Subject: Turbomolecular pump for our bench mass spectrometer

We build bench mass spectrometers and need a compact turbomolecular vacuum pump with its drive electronics attached. We would take about 2,000 a year and can pay up to 3,200 euros each.

The analyser chamber has an ISO-K DN160 flange. We want 400 l/s of nitrogen there and a base pressure below 1e-8 mbar. No lubricant vapour may reach the chamber. Three KF25 connections are needed: one to our small dry backing pump, which holds only about 10 mbar; one to pump the ion source chamber at a middling pressure; and one at which your pump can back a second small turbo pump. We also need a G1/8 connection for dry nitrogen, to protect the moving parts, and slow venting by hand at another G1/8 hole.

The pump stands upright on four M8 screws on a 116 mm circle; our frame is open beneath it. It must fit within 210 x 210 mm and 220 mm of height without its cable, and weigh no more than 7.5 kg. Our 24 V DC rail can spare 100 W. The cable should end in a 15-pin D plug; we will wire our socket to your pin list. We want 90% of full speed within five minutes. Room air is 5 to 40 C, and the inlet flange reaches 80 C when we bake. Heavy gas loads are short.

Our service people must be able to renew whatever wears from beneath, without taking the pump off the chamber or opening its high-vacuum side, and no more often than every 15,000 running hours.

You are a precision machining shop. Please allow for your own limits: nothing smaller than a 2 mm cutter in long unattended milling, and two fitters in the clean room, who must finish eight pumps a day.

# The design

**What the brief fixes**

The inlet flange sets the diameter, and 10 mbar of backing pressure sets the kind of compression. The rotor spins at 60,000 rpm, or 6,283 rad/s, so its own pull is the main load. The other load cases are a knock while running, a warm rotor, and a bearing change with the rotor still in place.

**Getting gas in through a 160 flange**

1. **Rotor 125 mm across, behind a 128 throat.** The tips run at 0.0625 x 6,283 = 393 m/s. The top row has a 48 mm root, so it opens (62.5² - 24²) x pi = 105 cm². At 11.8 l/s per cm² and an estimated capture of just under 0.3, that gives about 365 l/s. A 131 mm rotor would reach about 407 l/s, but it adds 12% to the blade pull at roots that have little to spare. The model's 125 falls short, so the rotor must grow to 131, and throat, stator stack, envelope and base with it, once its root stress is worked out.

2. **Seven blade rows.** The top row is 9 mm high at 38 degrees and the two below it are 5.5 mm at 32 degrees, for speed. The four lowest are 2.5 mm at 24 degrees, for compression.

3. **One-piece rotor in 7075-T6.** Separate discs on a shaft would allow whole stator rings, but every joint could shift the balance. One piece means split stators, which are cheap. Top blades of even thickness would pull (2,810 x 6,283² x (0.0625² - 0.024²)) / 2 = 185 MPa at the root. Tapering them from 1 mm to 0.4 mm cuts this to about 124 MPa, before twist.

4. **Passages for a 2 mm cutter.** The tightest row has 36 blades at a 40 mm root radius: 6.98 x sin 24° - 0.6 = 2.2 mm.

**Exhausting at 10 mbar**

5. **Five drag stages under the blades.** Blades alone need a much lower backing pressure. A threaded drum would also do, but it puts a thin cylinder and another joint on a fast rotor. Three smooth 120 mm discs are turned from the rotor's own blank. Spiral channels face them on both sides of two fixed plates and on top of the base. All five stages take about 19 mm of height.

6. **Disc gaps of 0.4 below and 0.6 above.** The upper gap is larger because the preload lifts the rotor and the lowest disc dishes upward at speed.

7. **Ports where the pressures suit.** The ion source enters below the last blade row, through a ring with 20 windows. The second turbo pump enters at the rim of the last drag stage. The backing port leaves from a channel at that stage's centre. One stub design serves all three. The dry nitrogen enters the motor's room, and a hand knob vents the pump slowly through a 0.8 mm hole.

**No oil on the chamber side**

8. **Magnets above, one ball bearing below.** A ball bearing at the top would put lubricant beside the analyser. Active magnetic bearings need sensors and amplifiers that the price does not favour. Two concentric stacks of four samarium cobalt rings centre the top without contact, 1 mm apart. The outer stack stands 0.25 mm high, so it pulls up on the ball bearing with about 30 N.

9. **A dry backup bearing with 0.2 mm of play.** It stands about 130 mm above the ball bearing, so the rotor's top can lean about 0.23 mm, and some 0.1 mm more if the ball bearing's seat gives sideways, against 1 mm at the blade tips.

10. **A soft seat for the ball bearing.** The 8 x 19 x 6 hybrid bearing sits in a 7075-T6 support with leaves 0.5 mm thick, which also carry heat to the base. A rubber ring damps it.

11. **Oil from a cartridge beneath.** Felts feed a spinning cone, which drives oil up into the bearing. Four screws release the cartridge from below. The oil feed nut would then come off only while a pin spanner through the inlet held the rotor, so the shaft's lower end has a 3 mm hex socket. The key measures 3.5 mm across its corners and passes through the nut's 5 mm bore, inside a hollow spanner that turns the nut. As the bearing is drawn down off the shaft, the motor sleeve lands on the base after 0.3 mm, before a disc closes its 0.4 mm gap.

**A stack that two fitters can build**

12. **Nested rings.** Sixteen layers stand on the base: two drag plates, six stator rows and eight spacers. Each spacer's skirt closes round the two halves beneath it and centres on the ring below, so nothing is centred by hand.

13. **A rubber ring clamps the stack.** Solid clamping would need shims for sixteen tolerances. A 2.5 mm cord squeezed to 1.9 mm takes them up and shuts the gap behind the spacers.

**Drive**

14. **Motor inside the backing vacuum.** There is then no shaft seal. Five glass-sealed pins plug straight into the board. The firmware, still to be written, must hold the supply to 80 W, or 3.3 A at 24 V. The finned housing under the base sheds the heat.

**Making it at 2,000 a year**

- Envelope and base, 6061-T6: turned and milled. The envelope's bore and spigot seat are cut in one chucking.
- Rotor: turned, honed, milled on five axes from the rim, balanced.
- Stator halves, 5052 sheet 0.6 thick: 24,000 a year in two kinds, so progressive dies pay. One bend per blade.
- Drag plate halves, A380: 8,000 a year, die cast with 6 degrees of rib draft, then faced.
- Spacers: turned from tube, with parallel faces.
- Shaft, 420 stainless: turned, its hex socket broached, hardened, ground.
- Stubs, post, carrier, nuts, sleeve and cartridge cap: turned. Bearing support: turned, then its slots are wire eroded.
- Drive housing, A380: die cast, with drafted fins.
- Knob, plug and switch cover: moulded. Felts: die cut.
- Motor core: stamped, stacked and wound. Strainer and cable clamp: laser cut.
- Bought: bearings, magnets, disc springs, O-rings, feedthrough, screws, D plug.

**Order of assembly**

1. Press the magnets cold into carrier and sleeve. Warm the rotor to 120 C at most, and fit the chilled shaft and carrier. Bond on the motor magnet with its sleeve.
2. Bond the wound motor into the base; fit the feedthrough and clip the leads.
3. Lower the rotor in. Fit support, bearing, retaining nut and oil feed nut from below.
4. Build the stack upward round the rotor, halves from the sides and spacers from above. Lay on its O-ring.
5. Load the magnet post, press it into the envelope's hub, and screw the envelope down.
6. Set the preload and fit the oil cartridge.
7. Balance the whole rotor on its own bearings, through the inlet and the side port.
8. Fit stubs, knob and plug, then the drive with four screws.

**Check against the brief**

The model below still lacks the wider rotor and the wider disc gap; both, the burst test and the sum of the rotor's warming under gas load come before its release.

- 400 l/s: missed, about 365 l/s estimated. The wider rotor's 407 rests on the same guessed capture, so its pumping speed must be measured.
- Below 1e-8 mbar: to be tested.
- 10 mbar backing: to be tested with the wider disc gap; at 0.4 mm the drag stages should hold about 15 mbar.
- No lubricant vapour: to be tested; everything above the drag stages is dry.
- Connections and feet: met, with a 180 mm ISO-K160 flange, three KF25 stubs, two G1/8 holes, a 15-pin D plug and four M8 feet on 2 x 58 = 116 mm. The pin list goes out with the pump; another maker's controller must not be plugged in unchecked.
- Size: met, 184 x 180 x 198 mm against 210 x 210 x 220; the wider rotor's case makes the 184 about 190.
- Mass: met, rated 6.5 kg against 7.5; the parts add up to about 5.5 kg, and with the wider rotor to 5.5 x (131/125)² = 6.0 kg at most.
- 100 W at 24 V: set to 80 W, to be tested once the firmware is written.
- Five minutes to 90% speed: to be tested. The rotor stores about 14 kJ, so 0.81 x 14,000 / 80 = 142 s at best; I expect 200 s.
- 5 to 40 C, and an 80 C flange: to be tested. The case should warm 12 K at high vacuum.
- Service from beneath: met for the oil and the ball bearing; missed for the dry backup bearing, which wears only when a shock makes it touch and needs the envelope off. For the buyer: may we renew the backup bearing at our works? 15,000 hours: to be tested; the cartridge is planned for 17,500.
- 2 mm cutter: met, the tightest blade passage is 2.2 mm.
- Eight pumps a day: to be tested.
- Price: not costed. Stamped stators, cast plates, passive magnets and the common stub serve it.

Weak spots, all still open:

- The top blades' root corners reach just under 300 MPa by estimate. At 70,000 rpm they would reach 400 MPa, which leaves a warm rotor too little margin, so the firmware will cut out at 63,000 rpm: 300 x 1.12 x (63/60)² = 370 MPa with the wider rotor, still to be checked against what 7075-T6 bears at the rotor's hottest. A burst test must show that the case holds the pieces.
- A shock at the worst sizes may close the 0.4 mm gap under a drag disc. A touch at full speed can burst the rotor, so the gap must grow; how far has to be worked out, and it costs compression.
- A steady 80 W of gas load needs a cooler on the base's threaded holes. The buyer's heavy loads are short, but how long the rotor bears one uncooled isn't shown; its warming has to be worked out before release, then tested.

design.py (build123d, millimetres) builds the pieces and their assembly, and ends with product, the parts list, where each made piece names the folder of its shop programs. Its other words: bodies: what moves as one, the first standing still; joins: how the copies of a body hold; joints: a tree, each at 0 in the pose drawn; holds_by: the pair that keeps a setting, or hand, or load; stops: copies that meet at the end of a range; order: each copy with the way it comes from, and how far; show: about six seconds of the product at work; comes_out: pulls right out; in_place: wound, tied or threaded where it sits; yearly: how many are made in a year; spec: the ratings, loads, sizes and flows of such a product; harnesses: wires and cables with their ends, holds and runs, cut to length. Part 1 of 2:

FILE: design.py
"""Compound turbomolecular pump, 400 l/s. The rotor turns clockwise, seen from the inlet.

Pieces on the pump's axis share one datum, the underside of the feet. Profiles are (radius, height).
"""
from math import asin, cos, degrees, radians, sin, tan

from build123d import *


# Body
HEIGHT = 198
BODY_R, NECK_R, FLAT = 80, 72, 73
BASE_Z, SEAM_Z, SHOULDER_Z, NECK_Z, FLARE_Z, FLARE_R = 41, 64, 127, 140.5, 177, 78
BORE_R = 68  # centres the stator stack
CORNER_R, CORNER_POCKET, CORNER_SEAT_Z = 74.5, 11, 48

# Inlet: ISO-K160, with a groove for a collar's retaining ring
FLANGE_R, FLANGE_Z = 90, HEIGHT - 12
RECESS_R, RECESS_Z = 76.5, HEIGHT - 4.5
CLAW_R, CLAW_DEPTH = (82.5, 87.5), 2
RIM_GROOVE_Z, RIM_GROOVE = HEIGHT - 5.5, 5  # the ring is of 5 wire, ISO 1609
THROAT_R = 64
ARM_ANGLE, ARM_W, HUB_R, WINDOW_CORNER = 30, 5, 12, 4.5
HUB_Z, ARM_Z, ARM_SLOPE_R = 195.5, 191, (35, 49)
KEEL_Z, KEEL_R = 183, (26, 34)  # the arms are deeper outboard, to keep the post's resonance above running speed

# Side ports: KF25 stubs on M24 x 1; vent and purge G1/8
STUB_L, STUB_R, STUB_BORE_R, SPIGOT_L = 19, 13.5, 9, 9
KF_R, KF_RECESS_R, KF_RECESS, KF_RIM, KF_TAPER = 20, 13.1, 2.5, 3, 15
PORT_THREAD, PORT_SEAL_D, PORT_SEAL_L, PORT_LEAD_IN_D, PORT_DEPTH = 24, 24.6, 3, 25.6, 16
SPANNER_D, SPANNER_AT, SPANNER_DEPTH = 2.5, 6, 2
STRAINER_R, STRAINER_T, STRAINER_AT, STRAINER_HOLE, STRAINER_PITCH = 9.5, 0.3, -SPIGOT_L + 3.1, 1, 1.3
INTERSTAGE_ANGLE, INTERSTAGE_R, INTERSTAGE_Z = 45, 78.5, 113
VENT_ANGLE, VENT_R, VENT_Z = -45, 79, 110.5
PORT_Y, BOOSTER_Z, BACKING_Z = 14.5, 40.5, 42
PURGE_ANGLE, PURGE_Z, PURGE_R, PURGE_LUG_Z = 240, 45.5, 79, 35
G18, G18_PITCH, G18_L, PLUG_GROOVE = 9.73, 0.907, 7, 1.5
KNOB_R, KNOB_H, KNOB_FLUTES, PLUG_R, PLUG_H = 10, 9, 36, 9, 5.5
BLEED_D, BLEED_Z = 0.8, -1  # the cross hole in the knob's stem limits the rate of venting

# Base
FOOT_R, FOOT_CIRCLE = 8, 58  # four feet tapped M8
LEG_Z, LEG_X, LEG_Y, LUG_Z, LUG_Y = 5, 49, (-4.5, 18), 23, 30.5
SIDE_HOLES = [(-90, 0, 51, 4), (0, 29, 54.5, 5), (0, 2.5, 23, 5)]  # earth point and accessories: flat, across, height, thread
BOSS_R, BOSS_Z, CAP_SCREW_R = 29, 8, 24
SPIGOT_Z, SPIGOT_SEAL_Z, CHANNEL_R, CHANNEL_Z = 72, 68, 34, 66
BOOSTER_DROP, BACKING_DROP, BACKING_WAY_Z, BACKING_WAY_D = (56.5, PORT_Y), (-26, PORT_Y), 48, 10
BACKING_WAY_L = FLAT + BACKING_DROP[0]
PURGE_D, PURGE_DEPTH = 6, 62  # into the motor's room
FEED_R, FEED_ANGLE, FEED_D, FEED_DEPTH, FEED_PITCH, FEED_FLANGE = 39.5, 45, 11, 21, 24, 4
FEED_PIN_R, FEED_PIN_D, FEED_PIN_Z = 3, 1.5, (-12, 12)
TRENCH_W, TRENCH_Y, TRENCH_Z = 6, (-5, 24.5), 55  # opens into the feedthrough's bore, and stows the motor leads' slack
LEAD_CLIP_Y, LEAD_CLIP_REACH, LEAD_CLIP_D, LEAD_CLIP_W, LEAD_CLIP_T = 10, 6.5, 3, 6, 0.6
M3_HOLE, M3_DEPTH = 3.4, 7  # for the screws of the lead clip and the cable clamp

# Drag stages: smooth discs between spiral channels, for about 15 mbar of backing pressure
DISC_R, DISC_T, DISC_GAP, DISCS = 60, 1.5, 0.4, 3
DISC_LIFT = 0.2  # more room above each disc: the preload lifts the rotor on its support, and the lowest disc dishes upward at speed
PLATE_T, PLATE_WEB, PLATE_BORE_R, RIB_W, RIB_DRAFT = 6, 3, 30, 3.2, 6
SPIRALS, SPIRAL_OFFSET, SPIRAL_R, SPIRAL_W, SPIRAL_DEPTH, SPIRAL_END_R = 10, 21, 46.5, 6, 1, 59
DRAG_SPACER = DISC_T + 2 * DISC_GAP + DISC_LIFT
DRAG_PITCH = PLATE_T + DRAG_SPACER
DISC_Z = [SPIGOT_Z + DISC_GAP + i * DRAG_PITCH for i in range(DISCS)]
PLATE_Z = [SPIGOT_Z + DRAG_SPACER + i * DRAG_PITCH for i in range(DISCS - 1)]

# Blade stages from the bottom up: (root radius, height, blades, angle, gap above)
TIP_R, CORE_R, WAIST_R, ROWS_Z, ROW_GAP = 62.5, 24, 16, 120, 0.9
ROWS = 3 * [(40, 2.5, 36, 24, 4.5)] + [(40, 2.5, 36, 24, 5.5)] + 2 * [(30, 5.5, 32, 32, 5.5)] + [(CORE_R, 9, 26, 38, 0)]
BLADE_T = 6 * [(0.6, 0.6)] + [(1, 0.4)]  # at root and tip; the wide top blades taper, to bear their pull and twist at speed
ROW_Z = [ROWS_Z + sum(row[1] + row[4] for row in ROWS[:i]) for i in range(len(ROWS) + 1)]
WAIST_Z = ROW_Z[3]  # the hub is slim up to the last short row
STATOR_Z = [z + row[1] + ROW_GAP for z, row in zip(ROW_Z, ROWS[:-1])]
STATOR_T, STATOR_BLADES, SPOKE_W, SLIT, SPLIT = 0.6, 22, 1.2, 0.7, 0.05
GUSSET_L, GUSSET_W = 6, 2  # each spoke widens into the rim
LOWER_STATOR, UPPER_STATOR = (32, 40, 20), (26, 30, 30)  # bore radius, blade root, blade angle
RING_R, RING_BORE_R = BORE_R - 0.05, 63.5
SKIRT_R, PILOT_H = 66.5, 1.2  # each spacer's skirt closes round two halves, and nests on the pilot beneath them
PILOT_R, HALF_R = SKIRT_R - 0.05, SKIRT_R - 0.15
SHORT_SPACER, LONG_SPACER = STATOR_Z[1] - STATOR_Z[0] - STATOR_T, STATOR_Z[-1] - STATOR_Z[-2] - STATOR_T
BALANCE_Z, BALANCE_R, BALANCE_HOLES, BALANCE_D = 111.5, 20.5, 8, 3  # tapped holes in the hub's waist, and on a circle in the magnet carrier's flange
PORT_SPACER_Z = PLATE_Z[-1] + PLATE_T
PORT_SPACER, PORT_WINDOWS, PORT_WINDOW_D, WINDOW_Z = STATOR_Z[0] - PORT_SPACER_Z, 20, 14, BALANCE_Z - PORT_SPACER_Z
STACK_Z, GLAND_R, GLAND_H, LIP_GAP = 180, 64.8, 1.9, 0.4  # an O-ring clamps the stack and shuts the gap behind it
TOP_SPACER = STACK_Z - LIP_GAP - STATOR_Z[-1] - STATOR_T

# Magnetic bearing
POST_R, POST_PIN_R, POST_PIN_L, POST_Z, POST_FOOT_R, POST_FOOT_Z = 7.5, 6, 7, 154.5, 11, 156.5
MAGNETS, MAGNET_H, INNER_MAGNET_R, OUTER_MAGNET_R = 4, 3.5, 11.5, (12.5, 16)  # like poles face each other, in and between the stacks
MAGNET_SEAT_R, CARRIER_SEAT_R = OUTER_MAGNET_R[1] - 0.025, 17  # the titanium carrier keeps the brittle rings squeezed, at speed and hot
CARRIER_LIP, CARRIER_FLANGE = (13, 1.5), (23.5, 3)  # radius and thickness
DISC_SPRING_T, DISC_SPRING_H, PRELOAD_OFFSET = 0.5, 0.8, 0.25
INNER_Z = POST_FOOT_Z + 2 * DISC_SPRING_H
OUTER_Z = INNER_Z + PRELOAD_OFFSET  # set a little high, the outer stack pulls on the ball bearing with 30 N, and harder as the rotor warms
ADJUSTER_Z, ADJUSTER_R, ADJUSTER_H, NOTCHES = INNER_Z + MAGNETS * MAGNET_H, 12, 13, 6
BACKUP, BACKUP_Z, BACKUP_GAP, POCKET_Z = (2.5, 3.45, 5.5, 5), POST_Z + 2, 0.2, 153  # 685: bore, inner ring, outside radii, width

# Shaft, motor, lower bearing and oil cartridge
SHAFT_R, COLLAR_R, SHAFT_Z, SHAFT_THREAD, JOURNAL_Z = 7, 8, 15, 6, 22.5
SHAFT_KEY, SHAFT_KEY_DEPTH = 3, 4  # a hex key through the oil feed nut holds the rotor from beneath
MOTOR_Z, MOTOR_H, MOTOR_R, MOTOR_BORE_R, YOKE_R, END_TURN = 50, 14, 20, 8.5, 16.5, 6
MOTOR_SLOTS, TOOTH_W, SHOE, SLOT_MOUTH, MOTOR_MAGNET_R, SLEEVE_R = 12, 2, 1.2, 1.6, (5, 7), 7.8
SHAFT_WAY_R, CATCH = 6, 0.3  # with the bearing out, the motor sleeve lands on the base before a disc does
SUPPORT_R, SUPPORT_Z, SUPPORT_H, SUPPORT_RIM_R, FLOAT, PULLER_R = 17, 26, 8, 13.9, 0.15, 15
BEARING, BEARING_Z = (4, 5.75, 9.5, 6), SUPPORT_Z + FLOAT  # 698: bore, inner ring, outside radii, width
LEAF_R, LEAF_T, LEAF_SLOT, LEAF_ARC, START_HOLE = 12.5, 0.5, 0.3, 112, 1.8  # 180 N/mm sideways, 15 K/W; the slots close before the leaves yield
RACE_STOP_R, RETAINER_THREAD, RETAINER_H, RETAINER_PIN_R = 8.25, 36, 6, 14
DAMPER_R, DAMPER_CORD, DAMPER_GROOVE = 10.75, 1.5, (1.1, 2)  # an O-ring is sheared between the support's hub and the nut; depth and width
CONE_R, CONE_Z, HEX_Z, HEX_AF = (4.2, BEARING[1]), 12, 9, 7
CUP_R, CUP_BORE_R, CUP_FLOOR_Z, CAP_T, CAP_HOLE, CUP_SEAL_Z = 19, 15.5, 8, 3.5, 4.5, 13
FELT_T, FELT_SQUEEZE, FELT_BORE_R, WICK_T, FINGER_W = 6, 1, 8, 2, 3

# Drive housing
DRIVE_Z, DRIVE_TOP, DRIVE_DRAFT = 6, BASE_Z, 1
DRIVE_R, DRIVE_FLAT, DRIVE_IN_R, DRIVE_IN_FLAT = 79.5, 72.5, 73.5, 68
FIN_PITCH, FIN_SLOTS, FIN_SLOT_W, FIN_DEPTH, RIM_BAND = 6, 7, 4.4, 3.5, 2.5
FLUTES, FLUTE_PITCH, FLUTE_DEPTH, ARCH_W, ARCH_Z, GUARD_X, GUARD_Z = 7, 8, 0.8, 62, 12, 22.5, 1.5
FLOOR_Z, FLOOR_TOP, RIB_X, RIB_L, RIB_Z = 20, 22.5, (-44, -37, 37, 44), 100, 10
LAMP_Z, LAMP_D, LAMP_ANGLES = 27.6, 2, [-51 + FIN_PITCH * i for i in range(5)]  # three lamps, then two standby buttons
COVER_Y, COVER_W, COVER_TOP, COVER_T, COVER_CORNER = -20, 15, 30, 1.5, 1.5
SWITCH_Z, SWITCH_W, SWITCH_H, BARB_AT, BARB_L = 26.5, 13, 5.5, 2.9, 0.7  # the window behind the cover
NAIL_W, NAIL_H = 9, 3  # a notch behind the cover's lower edge, to peel it by
COLUMNS = [(x, y) for x in (-17, 17) for y in (-57, 57)]
COLUMN_R, COLUMN_HOLE, COLUMN_SEAT_Z = 7, 4.5, 37
BOARD_SCREWS = [(-35, -18), (30, -42), (-52, 42), (0, 41), (48, 43), (50, -22)]
BOARD_REST = (-57, -34)  # a post under the cable's sockets
BOARD_Z, BOARD_T, BOARD_EDGE, NOTCH_X, NOTCH_Y = 25.4, 1.6, 2, 26, 48  # notches pass the columns and feet
SOCKET_R, SOCKET_H = 5.5, 7
SUPPLY_AT, SUPPLY_PEG, LOGIC_AT = (-58, -24), (4.32, -1.5), (-51.5, -42)  # pin 1 of the Micro-Fit header, its peg, and pin 1 of the PHD header

# Cable: a plate clamps it in a saddle under the drive housing, and shuts the duct through which its cores rise
CABLE_D, CABLE_L, CABLE_X = 8, 1080, -25
BOOT_D, BOOT_IN, BOOT_OUT = 8.6, 8, 17  # glue-lined heat shrink on the jacket's end; its lengths behind and before the rib
DUCT_AT, DUCT_W, DUCT_L, DUCT_WALL, DUCT_CORNER = (CABLE_X, -38.5), 24, 23, 3, 4
SADDLE_L, SADDLE_TOP, CLAMP_Z, CLAMP_PITCH, CLAMP_T = 7, 16.5, 5.5, 16, 1.5
BITE, BITE_W = 0.8, 2  # a rib across the saddle's mouth is pressed into the cable
PEG_D, PEG_PITCH, PEG_PLAY = 2.7, 21, 0.3  # two cast pegs locate the plate by its notches
LIP_L, LIP_R, LIP_ANGLE = 4, 3, 30  # the plate's edge is turned away from the cable
CABLE_WAY_AT, CABLE_WAY_R = (CABLE_X, -41), 9  # the board's notch over the duct
EARTH_AT, LUG_T = (-34, -54), 0.8  # a boss of its own for the screen's ring terminal
COIL_AT, COIL_R, COIL_PITCH = (-26, -220), 82, 10
PLUG_AT, PLUG_ANGLE = (-56, -228), 310

ON_Z = (Align.CENTER, Align.CENTER, Align.MIN)
UNDER_Z = (Align.CENTER, Align.CENTER, Align.MAX)


def profile(*points):
    """A closed (radius, height) outline, to be revolved about Z."""
    return Face(Wire.make_polygon([(r, 0, z) for r, z in points]))


def band(r0, r1, z0, z1):
    return profile((r0, z0), (r1, z0), (r1, z1), (r0, z1))


def polar(r, angle):
    return r * cos(radians(angle)), r * sin(radians(angle))


def facing(angle, r, z, across=0):
    """A place on the side of the pump, with its Z pointing outward and its Y up."""
    return Rot(0, 0, angle) * Location(Plane((r, across, z), x_dir=(0, 1, 0), z_dir=(1, 0, 0)))


INTERSTAGE = facing(INTERSTAGE_ANGLE, INTERSTAGE_R, INTERSTAGE_Z)
BOOSTER = facing(0, FLAT, BOOSTER_Z, PORT_Y)
BACKING = facing(180, FLAT, BACKING_Z, -PORT_Y)
BACKING_WAY = facing(180, FLAT, BACKING_WAY_Z, -PORT_Y)
VENT = facing(VENT_ANGLE, VENT_R, VENT_Z)
PURGE = facing(PURGE_ANGLE, PURGE_R, PURGE_Z)
COVER = facing(0, DRIVE_FLAT - 2.5, SWITCH_Z, COVER_Y)
CORNERS = [polar(CORNER_R, 45 + 90 * i) for i in range(4)]
FEET = [polar(FOOT_CIRCLE, 90 * i) for i in range(4)]
FEED_AT = polar(FEED_R, FEED_ANGLE)
FEED_SCREWS = [tuple(facing(FEED_ANGLE, FEED_R, 0, side * FEED_PITCH / 2).position)[:2] for side in (-1, 1)]
FEED_PINS = [polar(FEED_PIN_R, FEED_ANGLE + 72 * i) for i in (1, 0, -1, 2, 3)]  # three phases, then the thermistor
DROPS = [(BOOSTER_DROP, 10, BOOSTER_Z + 4), (BACKING_DROP, 12, BACKING_WAY_Z)]  # place, diameter, floor
TRENCH_X = FEED_AT[0]
TRENCH, LEAD_CLIP_AT = [(TRENCH_X, y) for y in TRENCH_Y], (TRENCH_X - LEAD_CLIP_REACH, LEAD_CLIP_Y)
LIP_Y = DUCT_AT[1] - DUCT_L / 2
CLAMP_Y, GRIP_Y, CABLE_Z = LIP_Y + SADDLE_L / 2, LIP_Y + BITE_W, CLAMP_Z + BOOT_D / 2
CLAMP_SCREWS = [(CABLE_X + side * CLAMP_PITCH / 2, CLAMP_Y) for side in (-1, 1)]
PEGS = [Pos(*DUCT_AT) * Rot(0, 0, a) * Pos(PEG_PITCH / 2, 0) for a in (0, 180)]
CAP_SCREWS = [polar(CAP_SCREW_R, 45 + 90 * i) for i in range(4)]
JACK_HOLES = [polar(CAP_SCREW_R, 180 * i) for i in range(2)]  # two of the cap's screws, run in here, push it out
LAMPS = [(a, LAMP_Z) for a in LAMP_ANGLES] + [(LAMP_ANGLES[-1], LAMP_Z - 3)]


def outline(r, flat):
    """The pump's section: a circle with four flats."""
    with BuildSketch() as section:
        Circle(r)
        Rectangle(2 * flat, 2 * flat, mode=Mode.INTERSECT)
    return section.sketch


def make_ring(r0, r1, h):
    with BuildPart() as ring:
        revolve(band(r0, r1, 0, h))
    return ring.part


# ---- Vacuum case
ENVELOPE_OUTSIDE = [(BODY_R, SEAM_Z), (BODY_R, SHOULDER_Z), (NECK_R, NECK_Z), (NECK_R, FLARE_Z), (FLARE_R, FLANGE_Z),
                    (FLANGE_R - 0.5, FLANGE_Z), (FLANGE_R, FLANGE_Z + 0.5), (FLANGE_R, HEIGHT - 0.5), (FLANGE_R - 0.5, HEIGHT)]
ENVELOPE_TOP = [(RECESS_R, HEIGHT), (RECESS_R, RECESS_Z), (THROAT_R, RECESS_Z), (THROAT_R, ARM_Z),
                (ARM_SLOPE_R[1], ARM_Z), (ARM_SLOPE_R[0], HUB_Z), (0, HUB_Z)]
ENVELOPE_INSIDE = [(BORE_R + 0.7, SEAM_Z), (BORE_R, SEAM_Z + 1.5), (BORE_R, STACK_Z), (THROAT_R, STACK_Z),
                   (THROAT_R, KEEL_Z), (KEEL_R[1], KEEL_Z), (KEEL_R[0], FLANGE_Z)]


def inlet_windows():
    with BuildSketch() as windows:
        Circle(THROAT_R)
        Circle(HUB_R, mode=Mode.SUBTRACT)
        with PolarLocations(THROAT_R / 2, 3, ARM_ANGLE):
            Rectangle(THROAT_R + 2, ARM_W, mode=Mode.SUBTRACT)
        fillet(windows.vertices(), WINDOW_CORNER)
    return windows.sketch


def make_envelope():
    with BuildPart() as envelope:
        revolve(profile(*ENVELOPE_OUTSIDE, *ENVELOPE_TOP, (0, FLANGE_Z), *ENVELOPE_INSIDE[::-1]))
        revolve(band(*CLAW_R, FLANGE_Z, FLANGE_Z + CLAW_DEPTH), mode=Mode.SUBTRACT)
        with Locations((0, 0, RIM_GROOVE_Z)):
            Torus(FLANGE_R, RIM_GROOVE / 2, mode=Mode.SUBTRACT)
        with Locations((0, 0, SEAM_Z)), PolarLocations(FLAT + 5, 4):
            Box(10, 2 * FLAT, NECK_Z - SEAM_Z, align=ON_Z, mode=Mode.SUBTRACT)
        extrude(Pos(0, 0, KEEL_Z) * inlet_windows(), HEIGHT - KEEL_Z, mode=Mode.SUBTRACT)
        with Locations((0, 0, FLANGE_Z)):
            Cylinder(POST_PIN_R, POST_PIN_L + 1, align=ON_Z, mode=Mode.SUBTRACT)
        with Locations([(*at, SEAM_Z) for at in CORNERS]):
            Cylinder(2.5, 14, align=ON_Z, mode=Mode.SUBTRACT)  # M5
        with Locations(INTERSTAGE):
            Cylinder(STUB_R + 0.5, 3, align=ON_Z, mode=Mode.SUBTRACT)
            Hole(PORT_THREAD / 2, PORT_DEPTH)
            CounterSinkHole(PORT_SEAL_D / 2, PORT_LEAD_IN_D / 2, PORT_SEAL_L, 90)
        with Locations(VENT):
            Cylinder(KNOB_R + 0.5, 3, align=ON_Z, mode=Mode.SUBTRACT)
            Hole(G18 / 2, PORT_DEPTH)
    return envelope.part


SEAL_GROOVE, CUP_GROOVE = (2.3, 4.15), (1.55, 3)  # depth and width, for cords of 3 and 2
BASE_TOP = [(BODY_R, SEAM_Z), (BORE_R - 0.03, SEAM_Z), (BORE_R - 0.03, PLATE_Z[0] - PILOT_H), (PILOT_R, PLATE_Z[0] - PILOT_H), (PILOT_R, PLATE_Z[0])]
MOTOR_ROOM = [(RING_BORE_R, PLATE_Z[0]), (RING_BORE_R, SPIGOT_Z), (CHANNEL_R, SPIGOT_Z), (CHANNEL_R, CHANNEL_Z), (MOTOR_R, CHANNEL_Z), (MOTOR_R, MOTOR_Z),
              (MOTOR_R - 1.5, MOTOR_Z), (MOTOR_R - 1.5, BASE_Z), (SHAFT_WAY_R, BASE_Z)]
BEARING_ROOM = [(CUP_R + 0.5, BOSS_Z), (CUP_R, BOSS_Z + 1.5), (CUP_R, SUPPORT_Z - RETAINER_H), (RETAINER_THREAD / 2, SUPPORT_Z - RETAINER_H),
                (RETAINER_THREAD / 2, SUPPORT_Z + 2), (SUPPORT_R + 0.45, SUPPORT_Z + 2), (SUPPORT_R, SUPPORT_Z + 3),
                (SUPPORT_R, SUPPORT_Z + SUPPORT_H), (SHAFT_WAY_R, SUPPORT_Z + SUPPORT_H)]


def spiral_angle(r):
    """How far round its own centre a spiral arc has run where it crosses the radius r."""
    return 90 + degrees(asin((SPIRAL_OFFSET**2 + SPIRAL_R**2 - r**2) / (2 * SPIRAL_OFFSET * SPIRAL_R)))


def base_legs(y1, play=0):
    """The two port blocks under the base, as far as y1; each takes in a foot."""
    with BuildSketch() as legs:
        Polygon((LEG_X, -FOOT_R - 0.5), (FOOT_CIRCLE + 4, -FOOT_R - 0.5), (FLAT, LEG_Y[0]), (FLAT, y1), (LEG_X, y1), align=None)
        if play:
            offset(amount=play)
        mirror(about=Plane.YZ)
    return legs.sketch


def purge_lug(play=0):
    with BuildSketch() as lug:
        with PolarLocations(BODY_R - 3, 1, PURGE_ANGLE):
            Rectangle(18 + 2 * play, 2 * PLUG_R + 2 * play)
    return lug.sketch


def make_base():
    with BuildPart() as base:
        revolve(profile((0, BOSS_Z), (BOSS_R, BOSS_Z), (BOSS_R, BASE_Z), (BODY_R, BASE_Z), *BASE_TOP, (0, PLATE_Z[0])))
        for sketch, z in ((base_legs(LEG_Y[1]), LEG_Z), (base_legs(LUG_Y), LUG_Z), (purge_lug(), PURGE_LUG_Z)):
            extrude(Pos(0, 0, z) * sketch, BASE_Z - z)
        with Locations(FEET):
            Cylinder(FOOT_R, BASE_Z, align=ON_Z)
        extrude(outline(BODY_R, FLAT), PLATE_Z[0], mode=Mode.INTERSECT)
        revolve(profile((0, PLATE_Z[0]), *MOTOR_ROOM, *BEARING_ROOM[::-1], (0, BOSS_Z)), mode=Mode.SUBTRACT)
        revolve(band(BORE_R - SEAL_GROOVE[0], BORE_R, SPIGOT_SEAL_Z - SEAL_GROOVE[1] / 2, SPIGOT_SEAL_Z + SEAL_GROOVE[1] / 2), mode=Mode.SUBTRACT)
        with BuildSketch(Plane.XY.offset(SPIGOT_Z)):  # the last drag stage
            start, end = spiral_angle(SPIRAL_END_R), spiral_angle(CHANNEL_R - SPIRAL_W / 2)
            with PolarLocations(SPIRAL_OFFSET, SPIRALS):
                SlotArc(Edge.make_circle(SPIRAL_R, start_angle=-end, end_angle=-start), SPIRAL_W)
        extrude(amount=-SPIRAL_DEPTH, mode=Mode.SUBTRACT)
        with Locations((0, 0, BASE_Z)), PolarLocations(CORNER_R, 4, 45):
            Cylinder(2.75, SEAM_Z - BASE_Z, align=ON_Z, mode=Mode.SUBTRACT)
        with BuildSketch(Plane.XY.offset(BASE_Z)):
            with PolarLocations(CORNER_R + 5, 4, 45):
                SlotCenterToCenter(10, CORNER_POCKET)
        extrude(amount=CORNER_SEAT_Z - BASE_Z, mode=Mode.SUBTRACT)
        for places, z, d, depth in ((FEET, 0, 8, 16), (CAP_SCREWS, BOSS_Z, 4, 11), (COLUMNS + FEED_SCREWS, BASE_Z, 4, 12), ([FEED_AT], BASE_Z, FEED_D, FEED_DEPTH)):
            with Locations([(*at, z) for at in places]):
                Cylinder(d / 2, depth, align=ON_Z, mode=Mode.SUBTRACT)
        for at, d, z in DROPS:
            with Locations((*at, z)):
                Cylinder(d / 2, SPIGOT_Z - z, align=ON_Z, mode=Mode.SUBTRACT)
        with BuildSketch(Plane.XY.offset(TRENCH_Z)):
            SlotArc(Edge.make_line(*TRENCH), TRENCH_W)
        extrude(amount=SPIGOT_Z - TRENCH_Z, mode=Mode.SUBTRACT)
        with Locations((*LEAD_CLIP_AT, CHANNEL_Z)):
            Hole(1.5, M3_DEPTH)
        with Locations(BOOSTER, BACKING):
            Hole(PORT_THREAD / 2, PORT_DEPTH)
            CounterSinkHole(PORT_SEAL_D / 2, PORT_LEAD_IN_D / 2, PORT_SEAL_L, 90)
        with Locations(BACKING_WAY):
            Hole(BACKING_WAY_D / 2, BACKING_WAY_L)
            with Locations((0, 0, -BACKING_WAY_L)):
                Cone(0, BACKING_WAY_D / 2, 0.3 * BACKING_WAY_D, align=UNDER_Z, mode=Mode.SUBTRACT)
        with Locations(PURGE):
            Cylinder(PLUG_R + 0.5, 3, align=ON_Z, mode=Mode.SUBTRACT)
            CounterBoreHole(PURGE_D / 2, G18 / 2, G18_L + 2.5, PURGE_DEPTH)
        for flat, across, z, d in SIDE_HOLES:
            with Locations(facing(flat, FLAT, z, across)):
                Hole(d / 2, 2 * d)
    return base.part


KF_NECK = STUB_L - KF_RIM - (KF_R - STUB_R) * tan(radians(KF_TAPER))
STUB_OUTSIDE = [(PORT_THREAD / 2 - 0.7, -SPIGOT_L), (PORT_THREAD / 2, -SPIGOT_L + 0.7), (PORT_THREAD / 2, -PORT_SEAL_L),
                (PORT_SEAL_D / 2 - CUP_GROOVE[0], -PORT_SEAL_L), (PORT_SEAL_D / 2 - CUP_GROOVE[0], 0), (STUB_R, 0),
                (STUB_R, KF_NECK), (KF_R, STUB_L - KF_RIM), (KF_R, STUB_L - 0.3), (KF_R - 0.3, STUB_L)]
STUB_MOUTH = [(KF_RECESS_R, STUB_L), (KF_RECESS_R, STUB_L - KF_RECESS), (12, STUB_L - KF_RECESS), (11.5, KF_NECK - 4), (STUB_BORE_R, SPANNER_AT - 1)]
STUB_TAIL = [(STRAINER_R, -SPIGOT_L), (STRAINER_R, STRAINER_AT), (STUB_BORE_R, STRAINER_AT)]
CLIP_Z, CLIP_GROOVE_R = STRAINER_AT - STRAINER_T - 1, 10
CLIP_GROOVE = (CLIP_Z - 0.1, CLIP_Z + 1)
SPANNER_HOLES = [facing(90 + 120 * i, STUB_R, SPANNER_AT) for i in range(3)]


def make_port_stub():
    with BuildPart() as stub:
        revolve(profile(*STUB_OUTSIDE, *STUB_MOUTH, *STUB_TAIL[::-1]))
        revolve(band(STRAINER_R, CLIP_GROOVE_R, *CLIP_GROOVE), mode=Mode.SUBTRACT)
        with Locations(SPANNER_HOLES):
            Hole(SPANNER_D / 2, SPANNER_DEPTH)
    return stub.part


STRAINER_DISC_R = STRAINER_R - 0.15
STRAINER_HOLES = [at.position for at in HexLocations(STRAINER_PITCH / 2, 17, 15) if at.position.length < STRAINER_R - 1.3]


def make_strainer():
    with BuildPart() as strainer:
        with BuildSketch():
            Circle(STRAINER_DISC_R)
            with Locations(STRAINER_HOLES):
                Circle(STRAINER_HOLE / 2, mode=Mode.SUBTRACT)
        extrude(amount=STRAINER_T)
    return strainer.part


def plug_stem(r, h):
    """A cored G1/8 stem, and the O-ring's groove under a head of radius r and height h."""
    return [(r - 0.8, h), (r - 0.15, h - 0.7), (r, 0), (7.6, 0), (7.5, PLUG_GROOVE), (G18 / 2, PLUG_GROOVE), (G18 / 2, -G18_L + 0.7),
            (G18 / 2 - 0.7, -G18_L), (2.6, -G18_L), (2.3, h - 4), (0, h - 4)]


BLEED = facing(0, G18 / 2, BLEED_Z)


def knob_moulding():
    with BuildPart() as knob:
        revolve(profile((0, KNOB_H - 2.5), (2.5, KNOB_H - 1.5), (6, KNOB_H - 1.5), (6.5, KNOB_H), *plug_stem(KNOB_R, KNOB_H)))
        with PolarLocations(KNOB_R, KNOB_FLUTES, 180 / KNOB_FLUTES):
            Cone(0.45, 0.65, KNOB_H, align=ON_Z, mode=Mode.SUBTRACT)
    return knob.part


def make_vent_knob():
    with BuildPart() as knob:
        add(knob_moulding())
        with Locations(BLEED):
            Hole(BLEED_D / 2, G18 / 2)
    return knob.part


def make_purge_plug():
    with BuildPart() as plug:
        revolve(profile((0, PLUG_H), *plug_stem(PLUG_R, PLUG_H)))
        with PolarLocations(PLUG_R + 4.6, 6):
            Cone(5, 5.3, PLUG_H, align=ON_Z, mode=Mode.SUBTRACT)
    return plug.part


# ---- Stator stack
STATOR_PITCH = 180 / (STATOR_BLADES + 0.5)
STATOR_SPOKES = [(i + 0.4) * STATOR_PITCH for i in range(STATOR_BLADES)]
K_FACTOR = 0.38


def stator_flap(root, more=0, start=0):
    """A blade in the flat, beside its spoke on the X axis; with more, the window round it."""
    tip = TIP_R * cos(radians(STATOR_PITCH)) - SLIT
    edge = [(x, x * tan(radians(STATOR_PITCH)) - spoke - SLIT + more)
            for x, spoke in ((tip + more, SPOKE_W + GUSSET_W), (tip - GUSSET_L, SPOKE_W), (root - more, SPOKE_W))]
    return [(root - more, start), (tip + more, start), *edge]


def bend_allowance(angle):
    return radians(angle) * (1 + K_FACTOR) * STATOR_T


def stator_outline(bore):
    with BuildSketch() as half_ring:
        Circle(HALF_R)
        Circle(bore, mode=Mode.SUBTRACT)
        split(bisect_by=Plane.XZ.offset(-SPLIT), keep=Keep.BOTTOM)
    return half_ring.sketch


def make_stator_half(bore, root, angle):
    half_ring = stator_outline(bore)
    hinge, allowance = Axis((0, 0, 2 * STATOR_T), (1, 0, 0)), bend_allowance(angle)
    with BuildPart() as blade:
        with BuildSketch(Plane((0, -allowance, 0))):
            Polygon(*stator_flap(root, start=allowance), align=None)
        extrude(amount=STATOR_T)
    with BuildPart() as half:
        with BuildSketch():
            add(half_ring)
            with Locations([Rot(0, 0, a) for a in STATOR_SPOKES]):
                Polygon(*stator_flap(root, SLIT), align=None, mode=Mode.SUBTRACT)
        extrude(amount=STATOR_T)
        bent = blade.part.rotate(hinge, angle) + Solid.revolve(band(root, stator_flap(root)[1][0], 0, STATOR_T), angle, hinge)
        with Locations([Rot(0, 0, a) for a in STATOR_SPOKES]):
            add(bent)
    return half.part


def make_lower_stator_half():
    return make_stator_half(*LOWER_STATOR)


def make_upper_stator_half():
    return make_stator_half(*UPPER_STATOR)


def spacer_faces(height, halves, pilot=(PILOT_R, PILOT_H)):
    """A spacer's outside and inside, each from the skirt up; it stands at z = 0 on halves of the given thickness."""
    skirt, step = 0.2 - halves - PILOT_H, height - pilot[1]
    return ([(RING_R, skirt), (RING_R, step), (pilot[0], step), (pilot[0], height)],
            [(SKIRT_R + 0.3, skirt), (SKIRT_R, skirt + 0.3), (SKIRT_R, 0), (RING_BORE_R, 0), (RING_BORE_R, height)])


SPACERS = {"Drag spacer": spacer_faces(DRAG_SPACER, PLATE_T), "Port spacer": spacer_faces(PORT_SPACER, PLATE_T),
           "Short spacer": spacer_faces(SHORT_SPACER, STATOR_T), "Long spacer": spacer_faces(LONG_SPACER, STATOR_T),
           "Top spacer": spacer_faces(TOP_SPACER, STATOR_T, (GLAND_R, GLAND_H - LIP_GAP))}


def turned_spacer(name):
    outside, inside = SPACERS[name]
    with BuildPart() as spacer:
        revolve(profile(*outside, *inside[::-1]))
    return spacer.part


def make_drag_spacer():
    return turned_spacer("Drag spacer")


def make_short_spacer():
    return turned_spacer("Short spacer")


def make_long_spacer():
    return turned_spacer("Long spacer")


def make_top_spacer():
    return turned_spacer("Top spacer")


PORT_GROOVE = (RING_R - 1.5, WINDOW_Z - 8.5, WINDOW_Z + 8.5)  # joins the windows on the outside: radius, from, to
WINDOWS = [facing(INTERSTAGE_ANGLE + i * 360 / PORT_WINDOWS, RING_R, WINDOW_Z) for i in range(PORT_WINDOWS)]


def make_port_spacer():
    with BuildPart() as spacer:
        add(turned_spacer("Port spacer"))
        revolve(band(PORT_GROOVE[0], RING_R, *PORT_GROOVE[1:]), mode=Mode.SUBTRACT)
        with Locations(WINDOWS):
            Hole(PORT_WINDOW_D / 2, 8)
    return spacer.part


def drag_disc(stock=0):
    """A whole drag plate about its middle plane: its ribs lead inward on top and outward beneath."""
    top, web, lean = PLATE_T / 2 + stock, PLATE_WEB / 2, tan(radians(RIB_DRAFT))
    with BuildPart() as side:
        revolve(profile((PLATE_BORE_R, 0), (HALF_R, 0), (HALF_R - top * lean / 2, top), (RING_BORE_R + (top - web) * lean, top),
                        (RING_BORE_R, web), (PLATE_BORE_R + web * lean, web)))
        with BuildSketch(Plane.XY.offset(web)):
            with PolarLocations(SPIRAL_OFFSET, SPIRALS):
                SlotArc(Edge.make_circle(SPIRAL_R, start_angle=-spiral_angle(PLATE_BORE_R + 3), end_angle=-spiral_angle(RING_BORE_R + 0.8)), RIB_W)
        extrude(amount=top - web, taper=RIB_DRAFT)
    return side.part + side.part.rotate(Axis.Y, 180)


def make_drag_plate_half():
    with BuildPart() as half:
        add(drag_disc())
        split(bisect_by=Plane.XZ.offset(-SPLIT), keep=Keep.BOTTOM)
    return half.part


# ---- Rotor
ROTOR_POCKET = [(CARRIER_SEAT_R + 0.3, ROW_Z[-1]), (CARRIER_SEAT_R, ROW_Z[-1] - 1), (CARRIER_SEAT_R, OUTER_Z - 0.1),
                (OUTER_MAGNET_R[0], OUTER_Z - 0.1), (OUTER_MAGNET_R[0], POCKET_Z), (SHAFT_R, POCKET_Z)]
WAIST_HOLES = [facing(INTERSTAGE_ANGLE + 360 * i / BALANCE_HOLES, WAIST_R, BALANCE_Z) for i in range(BALANCE_HOLES)]  # reached through the interstage port


def rotor_blade(root, h, angle, root_t, tip_t):
    """A flat blade along X; its leading, clockwise edge is the high one."""
    with BuildPart() as blade:
        with BuildSketch(Location((0, 0, h / 2), (90 - angle, 0, 0))):
            Polygon((root - 2, -root_t / 2), (TIP_R + 1, -tip_t / 2), (TIP_R + 1, tip_t / 2), (root - 2, root_t / 2), align=None)
        extrude(amount=h / sin(radians(angle)), both=True)
        Cylinder(TIP_R, h, align=ON_Z, mode=Mode.INTERSECT)
    return blade.part


def make_rotor():
    with BuildPart() as rotor:
        revolve(profile((SHAFT_R, DISC_Z[0]), (WAIST_R, DISC_Z[0]), (WAIST_R, WAIST_Z), (CORE_R, WAIST_Z), (CORE_R, ROW_Z[-1]), *ROTOR_POCKET))
        revolve([band(WAIST_R, DISC_R, z, z + DISC_T) for z in DISC_Z])
        revolve([band(WAIST_R if z < WAIST_Z else CORE_R, row[0], z, z + row[1]) for z, row in zip(ROW_Z, ROWS[:-1])])
        for z, (root, h, blades, angle, gap), thickness in zip(ROW_Z, ROWS, BLADE_T):
            blade = rotor_blade(root, h, angle, *thickness)
            with Locations((0, 0, z)), PolarLocations(0, blades):
                add(blade)
        with Locations(WAIST_HOLES):
            Hole(BALANCE_D / 2, 2 * BALANCE_D)
    return rotor.part


CARRIER_R, CARRIER_TOP, LIP_Z = CARRIER_SEAT_R + 0.04, ROW_Z[-1] + CARRIER_FLANGE[1], OUTER_Z + MAGNETS * MAGNET_H
CARRIER_OUTSIDE = [(CARRIER_R - 0.3, OUTER_Z + 0.4), (CARRIER_R, OUTER_Z + 1), (CARRIER_R, ROW_Z[-1]), (CARRIER_FLANGE[0], ROW_Z[-1]), (CARRIER_FLANGE[0], CARRIER_TOP)]
CARRIER_SEAT = [(MAGNET_SEAT_R + 0.15, OUTER_Z + 0.4), (MAGNET_SEAT_R, OUTER_Z + 1), (MAGNET_SEAT_R, LIP_Z), (CARRIER_LIP[0], LIP_Z)]
CARRIER_WELL = [(MAGNET_SEAT_R, CARRIER_TOP), (MAGNET_SEAT_R, LIP_Z + CARRIER_LIP[1]), (CARRIER_LIP[0], LIP_Z + CARRIER_LIP[1])]
TOP_HOLES = [polar(BALANCE_R, 360 * i / BALANCE_HOLES) for i in range(BALANCE_HOLES)]  # they also take a pin spanner, to hold the rotor still


def make_magnet_carrier():
    with BuildPart() as carrier:
        revolve(profile(*CARRIER_OUTSIDE, *CARRIER_WELL, *CARRIER_SEAT[::-1]))
        with Locations((0, 0, CARRIER_TOP)), Locations(TOP_HOLES):
            Hole(BALANCE_D / 2)
    return carrier.part


SEAT_R, SEAT_TOP = SHAFT_R + 0.0175, ROWS_Z  # ground to suit the bore; 0.035 of shrink holds in the hub's waist, at speed and hot
MOTOR_SEAT_R, JOURNAL_R, BEARING_TOP = MOTOR_MAGNET_R[0] - 0.02, BEARING[0] - 0.005, BEARING_Z + BEARING[3]
TIP_PIN_R, SHAFT_TOP = BACKUP[0] - BACKUP_GAP, BACKUP_Z + BACKUP[3] + 0.5
SHAFT_LOWER = [(SHAFT_THREAD / 2 - 0.7, SHAFT_Z), (SHAFT_THREAD / 2, SHAFT_Z + 0.7), (SHAFT_THREAD / 2, JOURNAL_Z), (JOURNAL_R - 0.4, JOURNAL_Z),
               (JOURNAL_R, JOURNAL_Z + 0.8), (JOURNAL_R, BEARING_Z),  # leads the bearing on, and centres the oil feed nut
               (BEARING[0], BEARING_Z), (BEARING[0], BEARING_TOP), (MOTOR_SEAT_R, BEARING_TOP), (MOTOR_SEAT_R, MOTOR_Z + MOTOR_H), (COLLAR_R, MOTOR_Z + MOTOR_H)]
SHAFT_UPPER = [(TIP_PIN_R - 0.3, SHAFT_TOP), (TIP_PIN_R, SHAFT_TOP - 0.3), (TIP_PIN_R, POCKET_Z), (SHAFT_R - 0.5, POCKET_Z), (SHAFT_R - 0.1, POCKET_Z - 1.5),
               (SHAFT_R - 0.1, SEAT_TOP + 2), (SEAT_R, SEAT_TOP), (SEAT_R, DISC_Z[0]), (COLLAR_R, DISC_Z[0])]


def make_shaft():
    with BuildPart() as shaft:
        revolve(profile((0, SHAFT_Z), *SHAFT_LOWER, *SHAFT_UPPER[::-1], (0, SHAFT_TOP)))
        with BuildSketch(Plane.XY.offset(SHAFT_Z)):
            RegularPolygon(SHAFT_KEY / 2, 6, major_radius=False)
        extrude(amount=SHAFT_KEY_DEPTH, mode=Mode.SUBTRACT)
    return shaft.part


SLEEVE_BORE_R, SLEEVE_L = MOTOR_MAGNET_R[1] - 0.01, MOTOR_Z + MOTOR_H - BASE_Z - CATCH
SLEEVE_BORE = [(SLEEVE_BORE_R + 0.15, SLEEVE_L), (SLEEVE_BORE_R, SLEEVE_L - 0.6), (SLEEVE_BORE_R, 0)]


def make_motor_sleeve():
    with BuildPart() as sleeve:
        revolve(profile(*SLEEVE_BORE, (SLEEVE_R, 0), (SLEEVE_R, SLEEVE_L)))
    return sleeve.part


OIL_NUT_THREAD_Z, OIL_NUT_PILOT_Z = SHAFT_Z - 2, JOURNAL_Z - 2  # the pilot bore passes the end of the shaft's thread


def make_oil_feed_nut():
    with BuildPart() as nut:
        revolve(profile((0, CONE_Z), (CONE_R[0], CONE_Z), (CONE_R[1], BEARING_Z), (0, BEARING_Z)))
        with BuildSketch(Plane.XY.offset(HEX_Z)):
            RegularPolygon(HEX_AF / 2, 6, major_radius=False)
        extrude(amount=CONE_Z - HEX_Z)
        with Locations((0, 0, BEARING_Z)):
            CounterBoreHole(SHAFT_THREAD / 2 - 0.5, SHAFT_THREAD / 2, BEARING_Z - OIL_NUT_THREAD_Z)
            Hole(BEARING[0], BEARING_Z - OIL_NUT_PILOT_Z)
    return nut.part


# ---- Bearings and motor
POST_TOP, POST_VENT, POST_FIT_R, POST_SEAT_R = FLANGE_Z + POST_PIN_L, 4, POST_PIN_R + 0.02, POST_R - 0.02
POST_OUTSIDE = [(POST_PIN_R - 0.3, POST_TOP), (POST_FIT_R, POST_TOP - 1), (POST_FIT_R, FLANGE_Z), (POST_R - 0.7, FLANGE_Z),
                (POST_SEAT_R, FLANGE_Z - 0.7), (POST_SEAT_R, POST_FOOT_Z), (POST_FOOT_R, POST_FOOT_Z), (POST_FOOT_R, POST_Z)]
POST_INSIDE = [(BACKUP[2], POST_Z), (BACKUP[2], BACKUP_Z + BACKUP[3]), (4.5, BACKUP_Z + BACKUP[3]), (4.5, SHAFT_TOP + 1.5), (POST_VENT / 2, SHAFT_TOP + 1.5)]  # H7
SNAP_RING_R, SNAP_GROOVE = (4.5, 5.8), (BACKUP_Z - 1.1, BACKUP_Z)


def make_magnet_post():
    with BuildPart() as post:
        revolve(profile(*POST_OUTSIDE, *POST_INSIDE, (POST_VENT / 2, POST_TOP)))
        revolve(band(*SNAP_RING_R, *SNAP_GROOVE), mode=Mode.SUBTRACT)
    return post.part


NOTCH_W, NOTCH_DEPTH, NOTCH_R = 4, 2.5, 11.5

def make_adjuster_nut():
    with BuildPart() as nut:
        add(make_ring(POST_R, ADJUSTER_R, ADJUSTER_H))
        with BuildSketch(Plane.XY.offset(ADJUSTER_H)):
            with PolarLocations(NOTCH_R + 2, NOTCHES):
                SlotCenterToCenter(4, NOTCH_W)
        extrude(amount=-NOTCH_DEPTH, mode=Mode.SUBTRACT)
    return nut.part


SUPPORT_FIT_R, RACE_SEAT_R, PULLER_D = SUPPORT_R - 0.01, BEARING[2] - 0.007, 2
SUPPORT_OUTSIDE = [(SUPPORT_FIT_R, 0), (SUPPORT_FIT_R, SUPPORT_H - 0.5), (SUPPORT_FIT_R - 0.5, SUPPORT_H)]
SUPPORT_SEAT = [(SUPPORT_RIM_R, 0), (SUPPORT_RIM_R - 0.4, FLOAT), (RACE_SEAT_R + 0.2, FLOAT), (RACE_SEAT_R, FLOAT + 0.4),
                (RACE_SEAT_R, FLOAT + BEARING[3]), (RACE_STOP_R, FLOAT + BEARING[3])]
SUPPORT_BACK = [(SUPPORT_RIM_R, SUPPORT_H), (SUPPORT_RIM_R - 0.4, SUPPORT_H - FLOAT), (RACE_STOP_R, SUPPORT_H - FLOAT)]
PULLER_HOLES = [polar(PULLER_R, 60 + 120 * i) for i in range(3)]


def support_slot():
    """One of three slots; between its ends and its neighbours' stand the leaf springs."""
    step = (LEAF_T + LEAF_SLOT) / 2
    with BuildSketch() as slot:
        SlotArc(Edge.make_circle(LEAF_R - step, start_angle=-LEAF_ARC, end_angle=0), LEAF_SLOT)
        SlotArc(Edge.make_circle(LEAF_R + step, start_angle=0, end_angle=LEAF_ARC), LEAF_SLOT)
        with Locations((LEAF_R, 0)):
            RectangleRounded(START_HOLE, START_HOLE, 0.3)  # the wire is threaded here
    return slot.sketch


def make_bearing_support():
    with BuildPart() as support:
        revolve(profile(*SUPPORT_OUTSIDE, *SUPPORT_BACK, *SUPPORT_SEAT[::-1]))
        with Locations(PULLER_HOLES):
            Hole(PULLER_D / 2)
        slot = support_slot()
        with BuildSketch():
            with PolarLocations(0, 3):
                add(slot)
        extrude(amount=SUPPORT_H, mode=Mode.SUBTRACT)
    return support.part


RETAINER_PINS, RETAINER_PIN_D, RETAINER_CHAMFER = [polar(RETAINER_PIN_R, 90 * i) for i in range(4)], 3, 0.7


def make_retaining_nut():
    with BuildPart() as nut:
        add(make_ring(RACE_STOP_R, RETAINER_THREAD / 2, RETAINER_H))
        chamfer(nut.edges().filter_by(GeomType.CIRCLE).sort_by(SortBy.RADIUS)[-2:], RETAINER_CHAMFER)
        revolve(band(DAMPER_R - DAMPER_GROOVE[1] / 2, DAMPER_R + DAMPER_GROOVE[1] / 2, RETAINER_H - DAMPER_GROOVE[0], RETAINER_H), mode=Mode.SUBTRACT)
        with Locations(RETAINER_PINS):
            Hole(RETAINER_PIN_D / 2)  # for a pin spanner; the oil drains through them
    return nut.part


def motor_slots(liner=0):
    with BuildSketch() as slots:
        Circle(YOKE_R - liner)
        Circle(MOTOR_BORE_R + SHOE + liner, mode=Mode.SUBTRACT)
        with PolarLocations(YOKE_R / 2, MOTOR_SLOTS):
            Rectangle(YOKE_R + 1, TOOTH_W + 2 * liner, mode=Mode.SUBTRACT)
        fillet(slots.vertices(), 0.8)
    return slots.sketch


def make_motor_core():
    slots = motor_slots()
    with BuildPart() as core:
        with BuildSketch():
            Circle(MOTOR_R - 0.03)
            Circle(MOTOR_BORE_R, mode=Mode.SUBTRACT)
            add(slots, mode=Mode.SUBTRACT)
            with PolarLocations(MOTOR_BORE_R, MOTOR_SLOTS, 180 / MOTOR_SLOTS):
                Rectangle(4 * SHOE, SLOT_MOUTH, mode=Mode.SUBTRACT)
        extrude(amount=MOTOR_H)
    return core.part


def make_motor_winding():
    with BuildPart() as winding:
        extrude(motor_slots(0.15), MOTOR_H)
        revolve([band(MOTOR_BORE_R + SHOE, YOKE_R + 1, z, z + END_TURN) for z in (-END_TURN, MOTOR_H)])
    return winding.part


# ---- Oil cartridge
CUP_TOP = SUPPORT_Z - RETAINER_H - 0.3
WICK_Z = CUP_FLOOR_Z + FELT_T - FELT_SQUEEZE
CAP_OUTSIDE = [(CUP_R - 0.5, CUP_TOP), (CUP_R - 0.04, CUP_TOP - 1), (CUP_R - 0.04, BOSS_Z), (BOSS_R, BOSS_Z),
               (BOSS_R, BOSS_Z - CAP_T + 0.5), (BOSS_R - 0.5, BOSS_Z - CAP_T)]
FELT_R = CUP_BORE_R + 0.3  # the felts grip in the cup, and come out with it
FINGER_R = CONE_R[0] + (CONE_R[1] - CONE_R[0]) * (WICK_Z - CONE_Z) / (BEARING_Z - CONE_Z) - 0.4  # the fingers press on the cone


def make_cartridge_cap():
    with BuildPart() as cap:
        revolve(profile(*CAP_OUTSIDE, (0, BOSS_Z - CAP_T), (0, CUP_FLOOR_Z), (CUP_BORE_R, CUP_FLOOR_Z), (CUP_BORE_R, CUP_TOP)))
        revolve(band(CUP_R - CUP_GROOVE[0], CUP_R, CUP_SEAL_Z - CUP_GROOVE[1] / 2, CUP_SEAL_Z + CUP_GROOVE[1] / 2), mode=Mode.SUBTRACT)
        with Locations(CAP_SCREWS):
            Hole(CAP_HOLE / 2)
        with Locations(JACK_HOLES):
            Hole(2)  # M4
    return cap.part


def make_oil_felt():
    return make_ring(FELT_BORE_R, FELT_R, FELT_T)


def make_wick():
    with BuildPart() as wick:
        add(make_ring(FELT_BORE_R, FELT_R, WICK_T))
        with PolarLocations(FINGER_R, 3):
            Box(FELT_BORE_R - FINGER_R + 1, FINGER_W, WICK_T, align=(Align.MIN, Align.CENTER, Align.MIN))
    return wick.part


# ---- Drive
def drafted(sketch, z0, z1, draft):
    """The sketch at z0, narrowing on its way to z1."""
    with BuildPart() as prism:
        for face in sketch.faces():
            plane = Plane((0, 0, z0), z_dir=(0, 0, z1 - z0))
            face = Pos(0, 0, z0) * face
            add(Solid.extrude_taper(face if face.normal_at().Z * (z1 - z0) > 0 else -face, plane.z_dir * abs(z1 - z0), draft))
    return prism.part


def drive_room():
    """All that is open to the top: the board's room, and the ways for the base's legs and the cable."""
    with BuildSketch() as holes:
        Circle(BOSS_R + 1.2)
        with Locations(FEET[1::2]):
            Circle(FOOT_R + 1.2)
    with BuildSketch() as duct:  # it passes the cable's crimp housings
        with Locations(DUCT_AT):
            RectangleRounded(DUCT_W - 2 * DUCT_WALL + 1, DUCT_L - 2 * DUCT_WALL + 1, 2.5)
    with BuildSketch() as saddle:
        with Locations((CABLE_X, CLAMP_Y)):
            Rectangle(DUCT_W, SADDLE_L)
    with BuildPart() as room:
        add(drafted(outline(DRIVE_IN_R, DRIVE_IN_FLAT), DRIVE_TOP, FLOOR_TOP, 2.5))
        with Locations([(*at, FLOOR_TOP) for at in COLUMNS]):
            Cone(COLUMN_R, COLUMN_R - 0.8, DRIVE_TOP - FLOOR_TOP, align=ON_Z, mode=Mode.SUBTRACT)
        with Locations([(*at, FLOOR_TOP) for at in [*BOARD_SCREWS, BOARD_REST, EARTH_AT]]):
            Cone(3.8, 3.5, BOARD_Z - FLOOR_TOP, align=ON_Z, mode=Mode.SUBTRACT)
        add(drafted(holes.sketch, FLOOR_TOP, FLOOR_Z, 6))
        add(drafted(duct.sketch, FLOOR_TOP, CLAMP_Z, 2.5) - drafted(saddle.sketch, CLAMP_Z, SADDLE_TOP, 3))
        add(drafted(base_legs(LEG_Y[1], 1.1), DRIVE_TOP, DRIVE_Z, DRIVE_DRAFT))
        add(drafted(base_legs(LUG_Y, 1), DRIVE_TOP, FLOOR_TOP, DRIVE_DRAFT))
        add(drafted(purge_lug(0.7), DRIVE_TOP, PURGE_LUG_Z - 0.5, 3))
    return room.part


def fin_slot(r, depth, z0=DRIVE_Z, z1=DRIVE_TOP - RIM_BAND):
    """A slot in a wall that faces +X at r; it widens and deepens downward."""
    with BuildSketch() as section:
        with Locations((r - depth - 0.6 + 5, 0)):
            RectangleRounded(10, FIN_SLOT_W + 0.5, 1.4)
    return drafted(section.sketch, z0, z1, DRIVE_DRAFT)


def duct_outline():
    with BuildSketch() as duct:
        with Locations(DUCT_AT):
            RectangleRounded(DUCT_W, DUCT_L, DUCT_CORNER)
    return duct.sketch
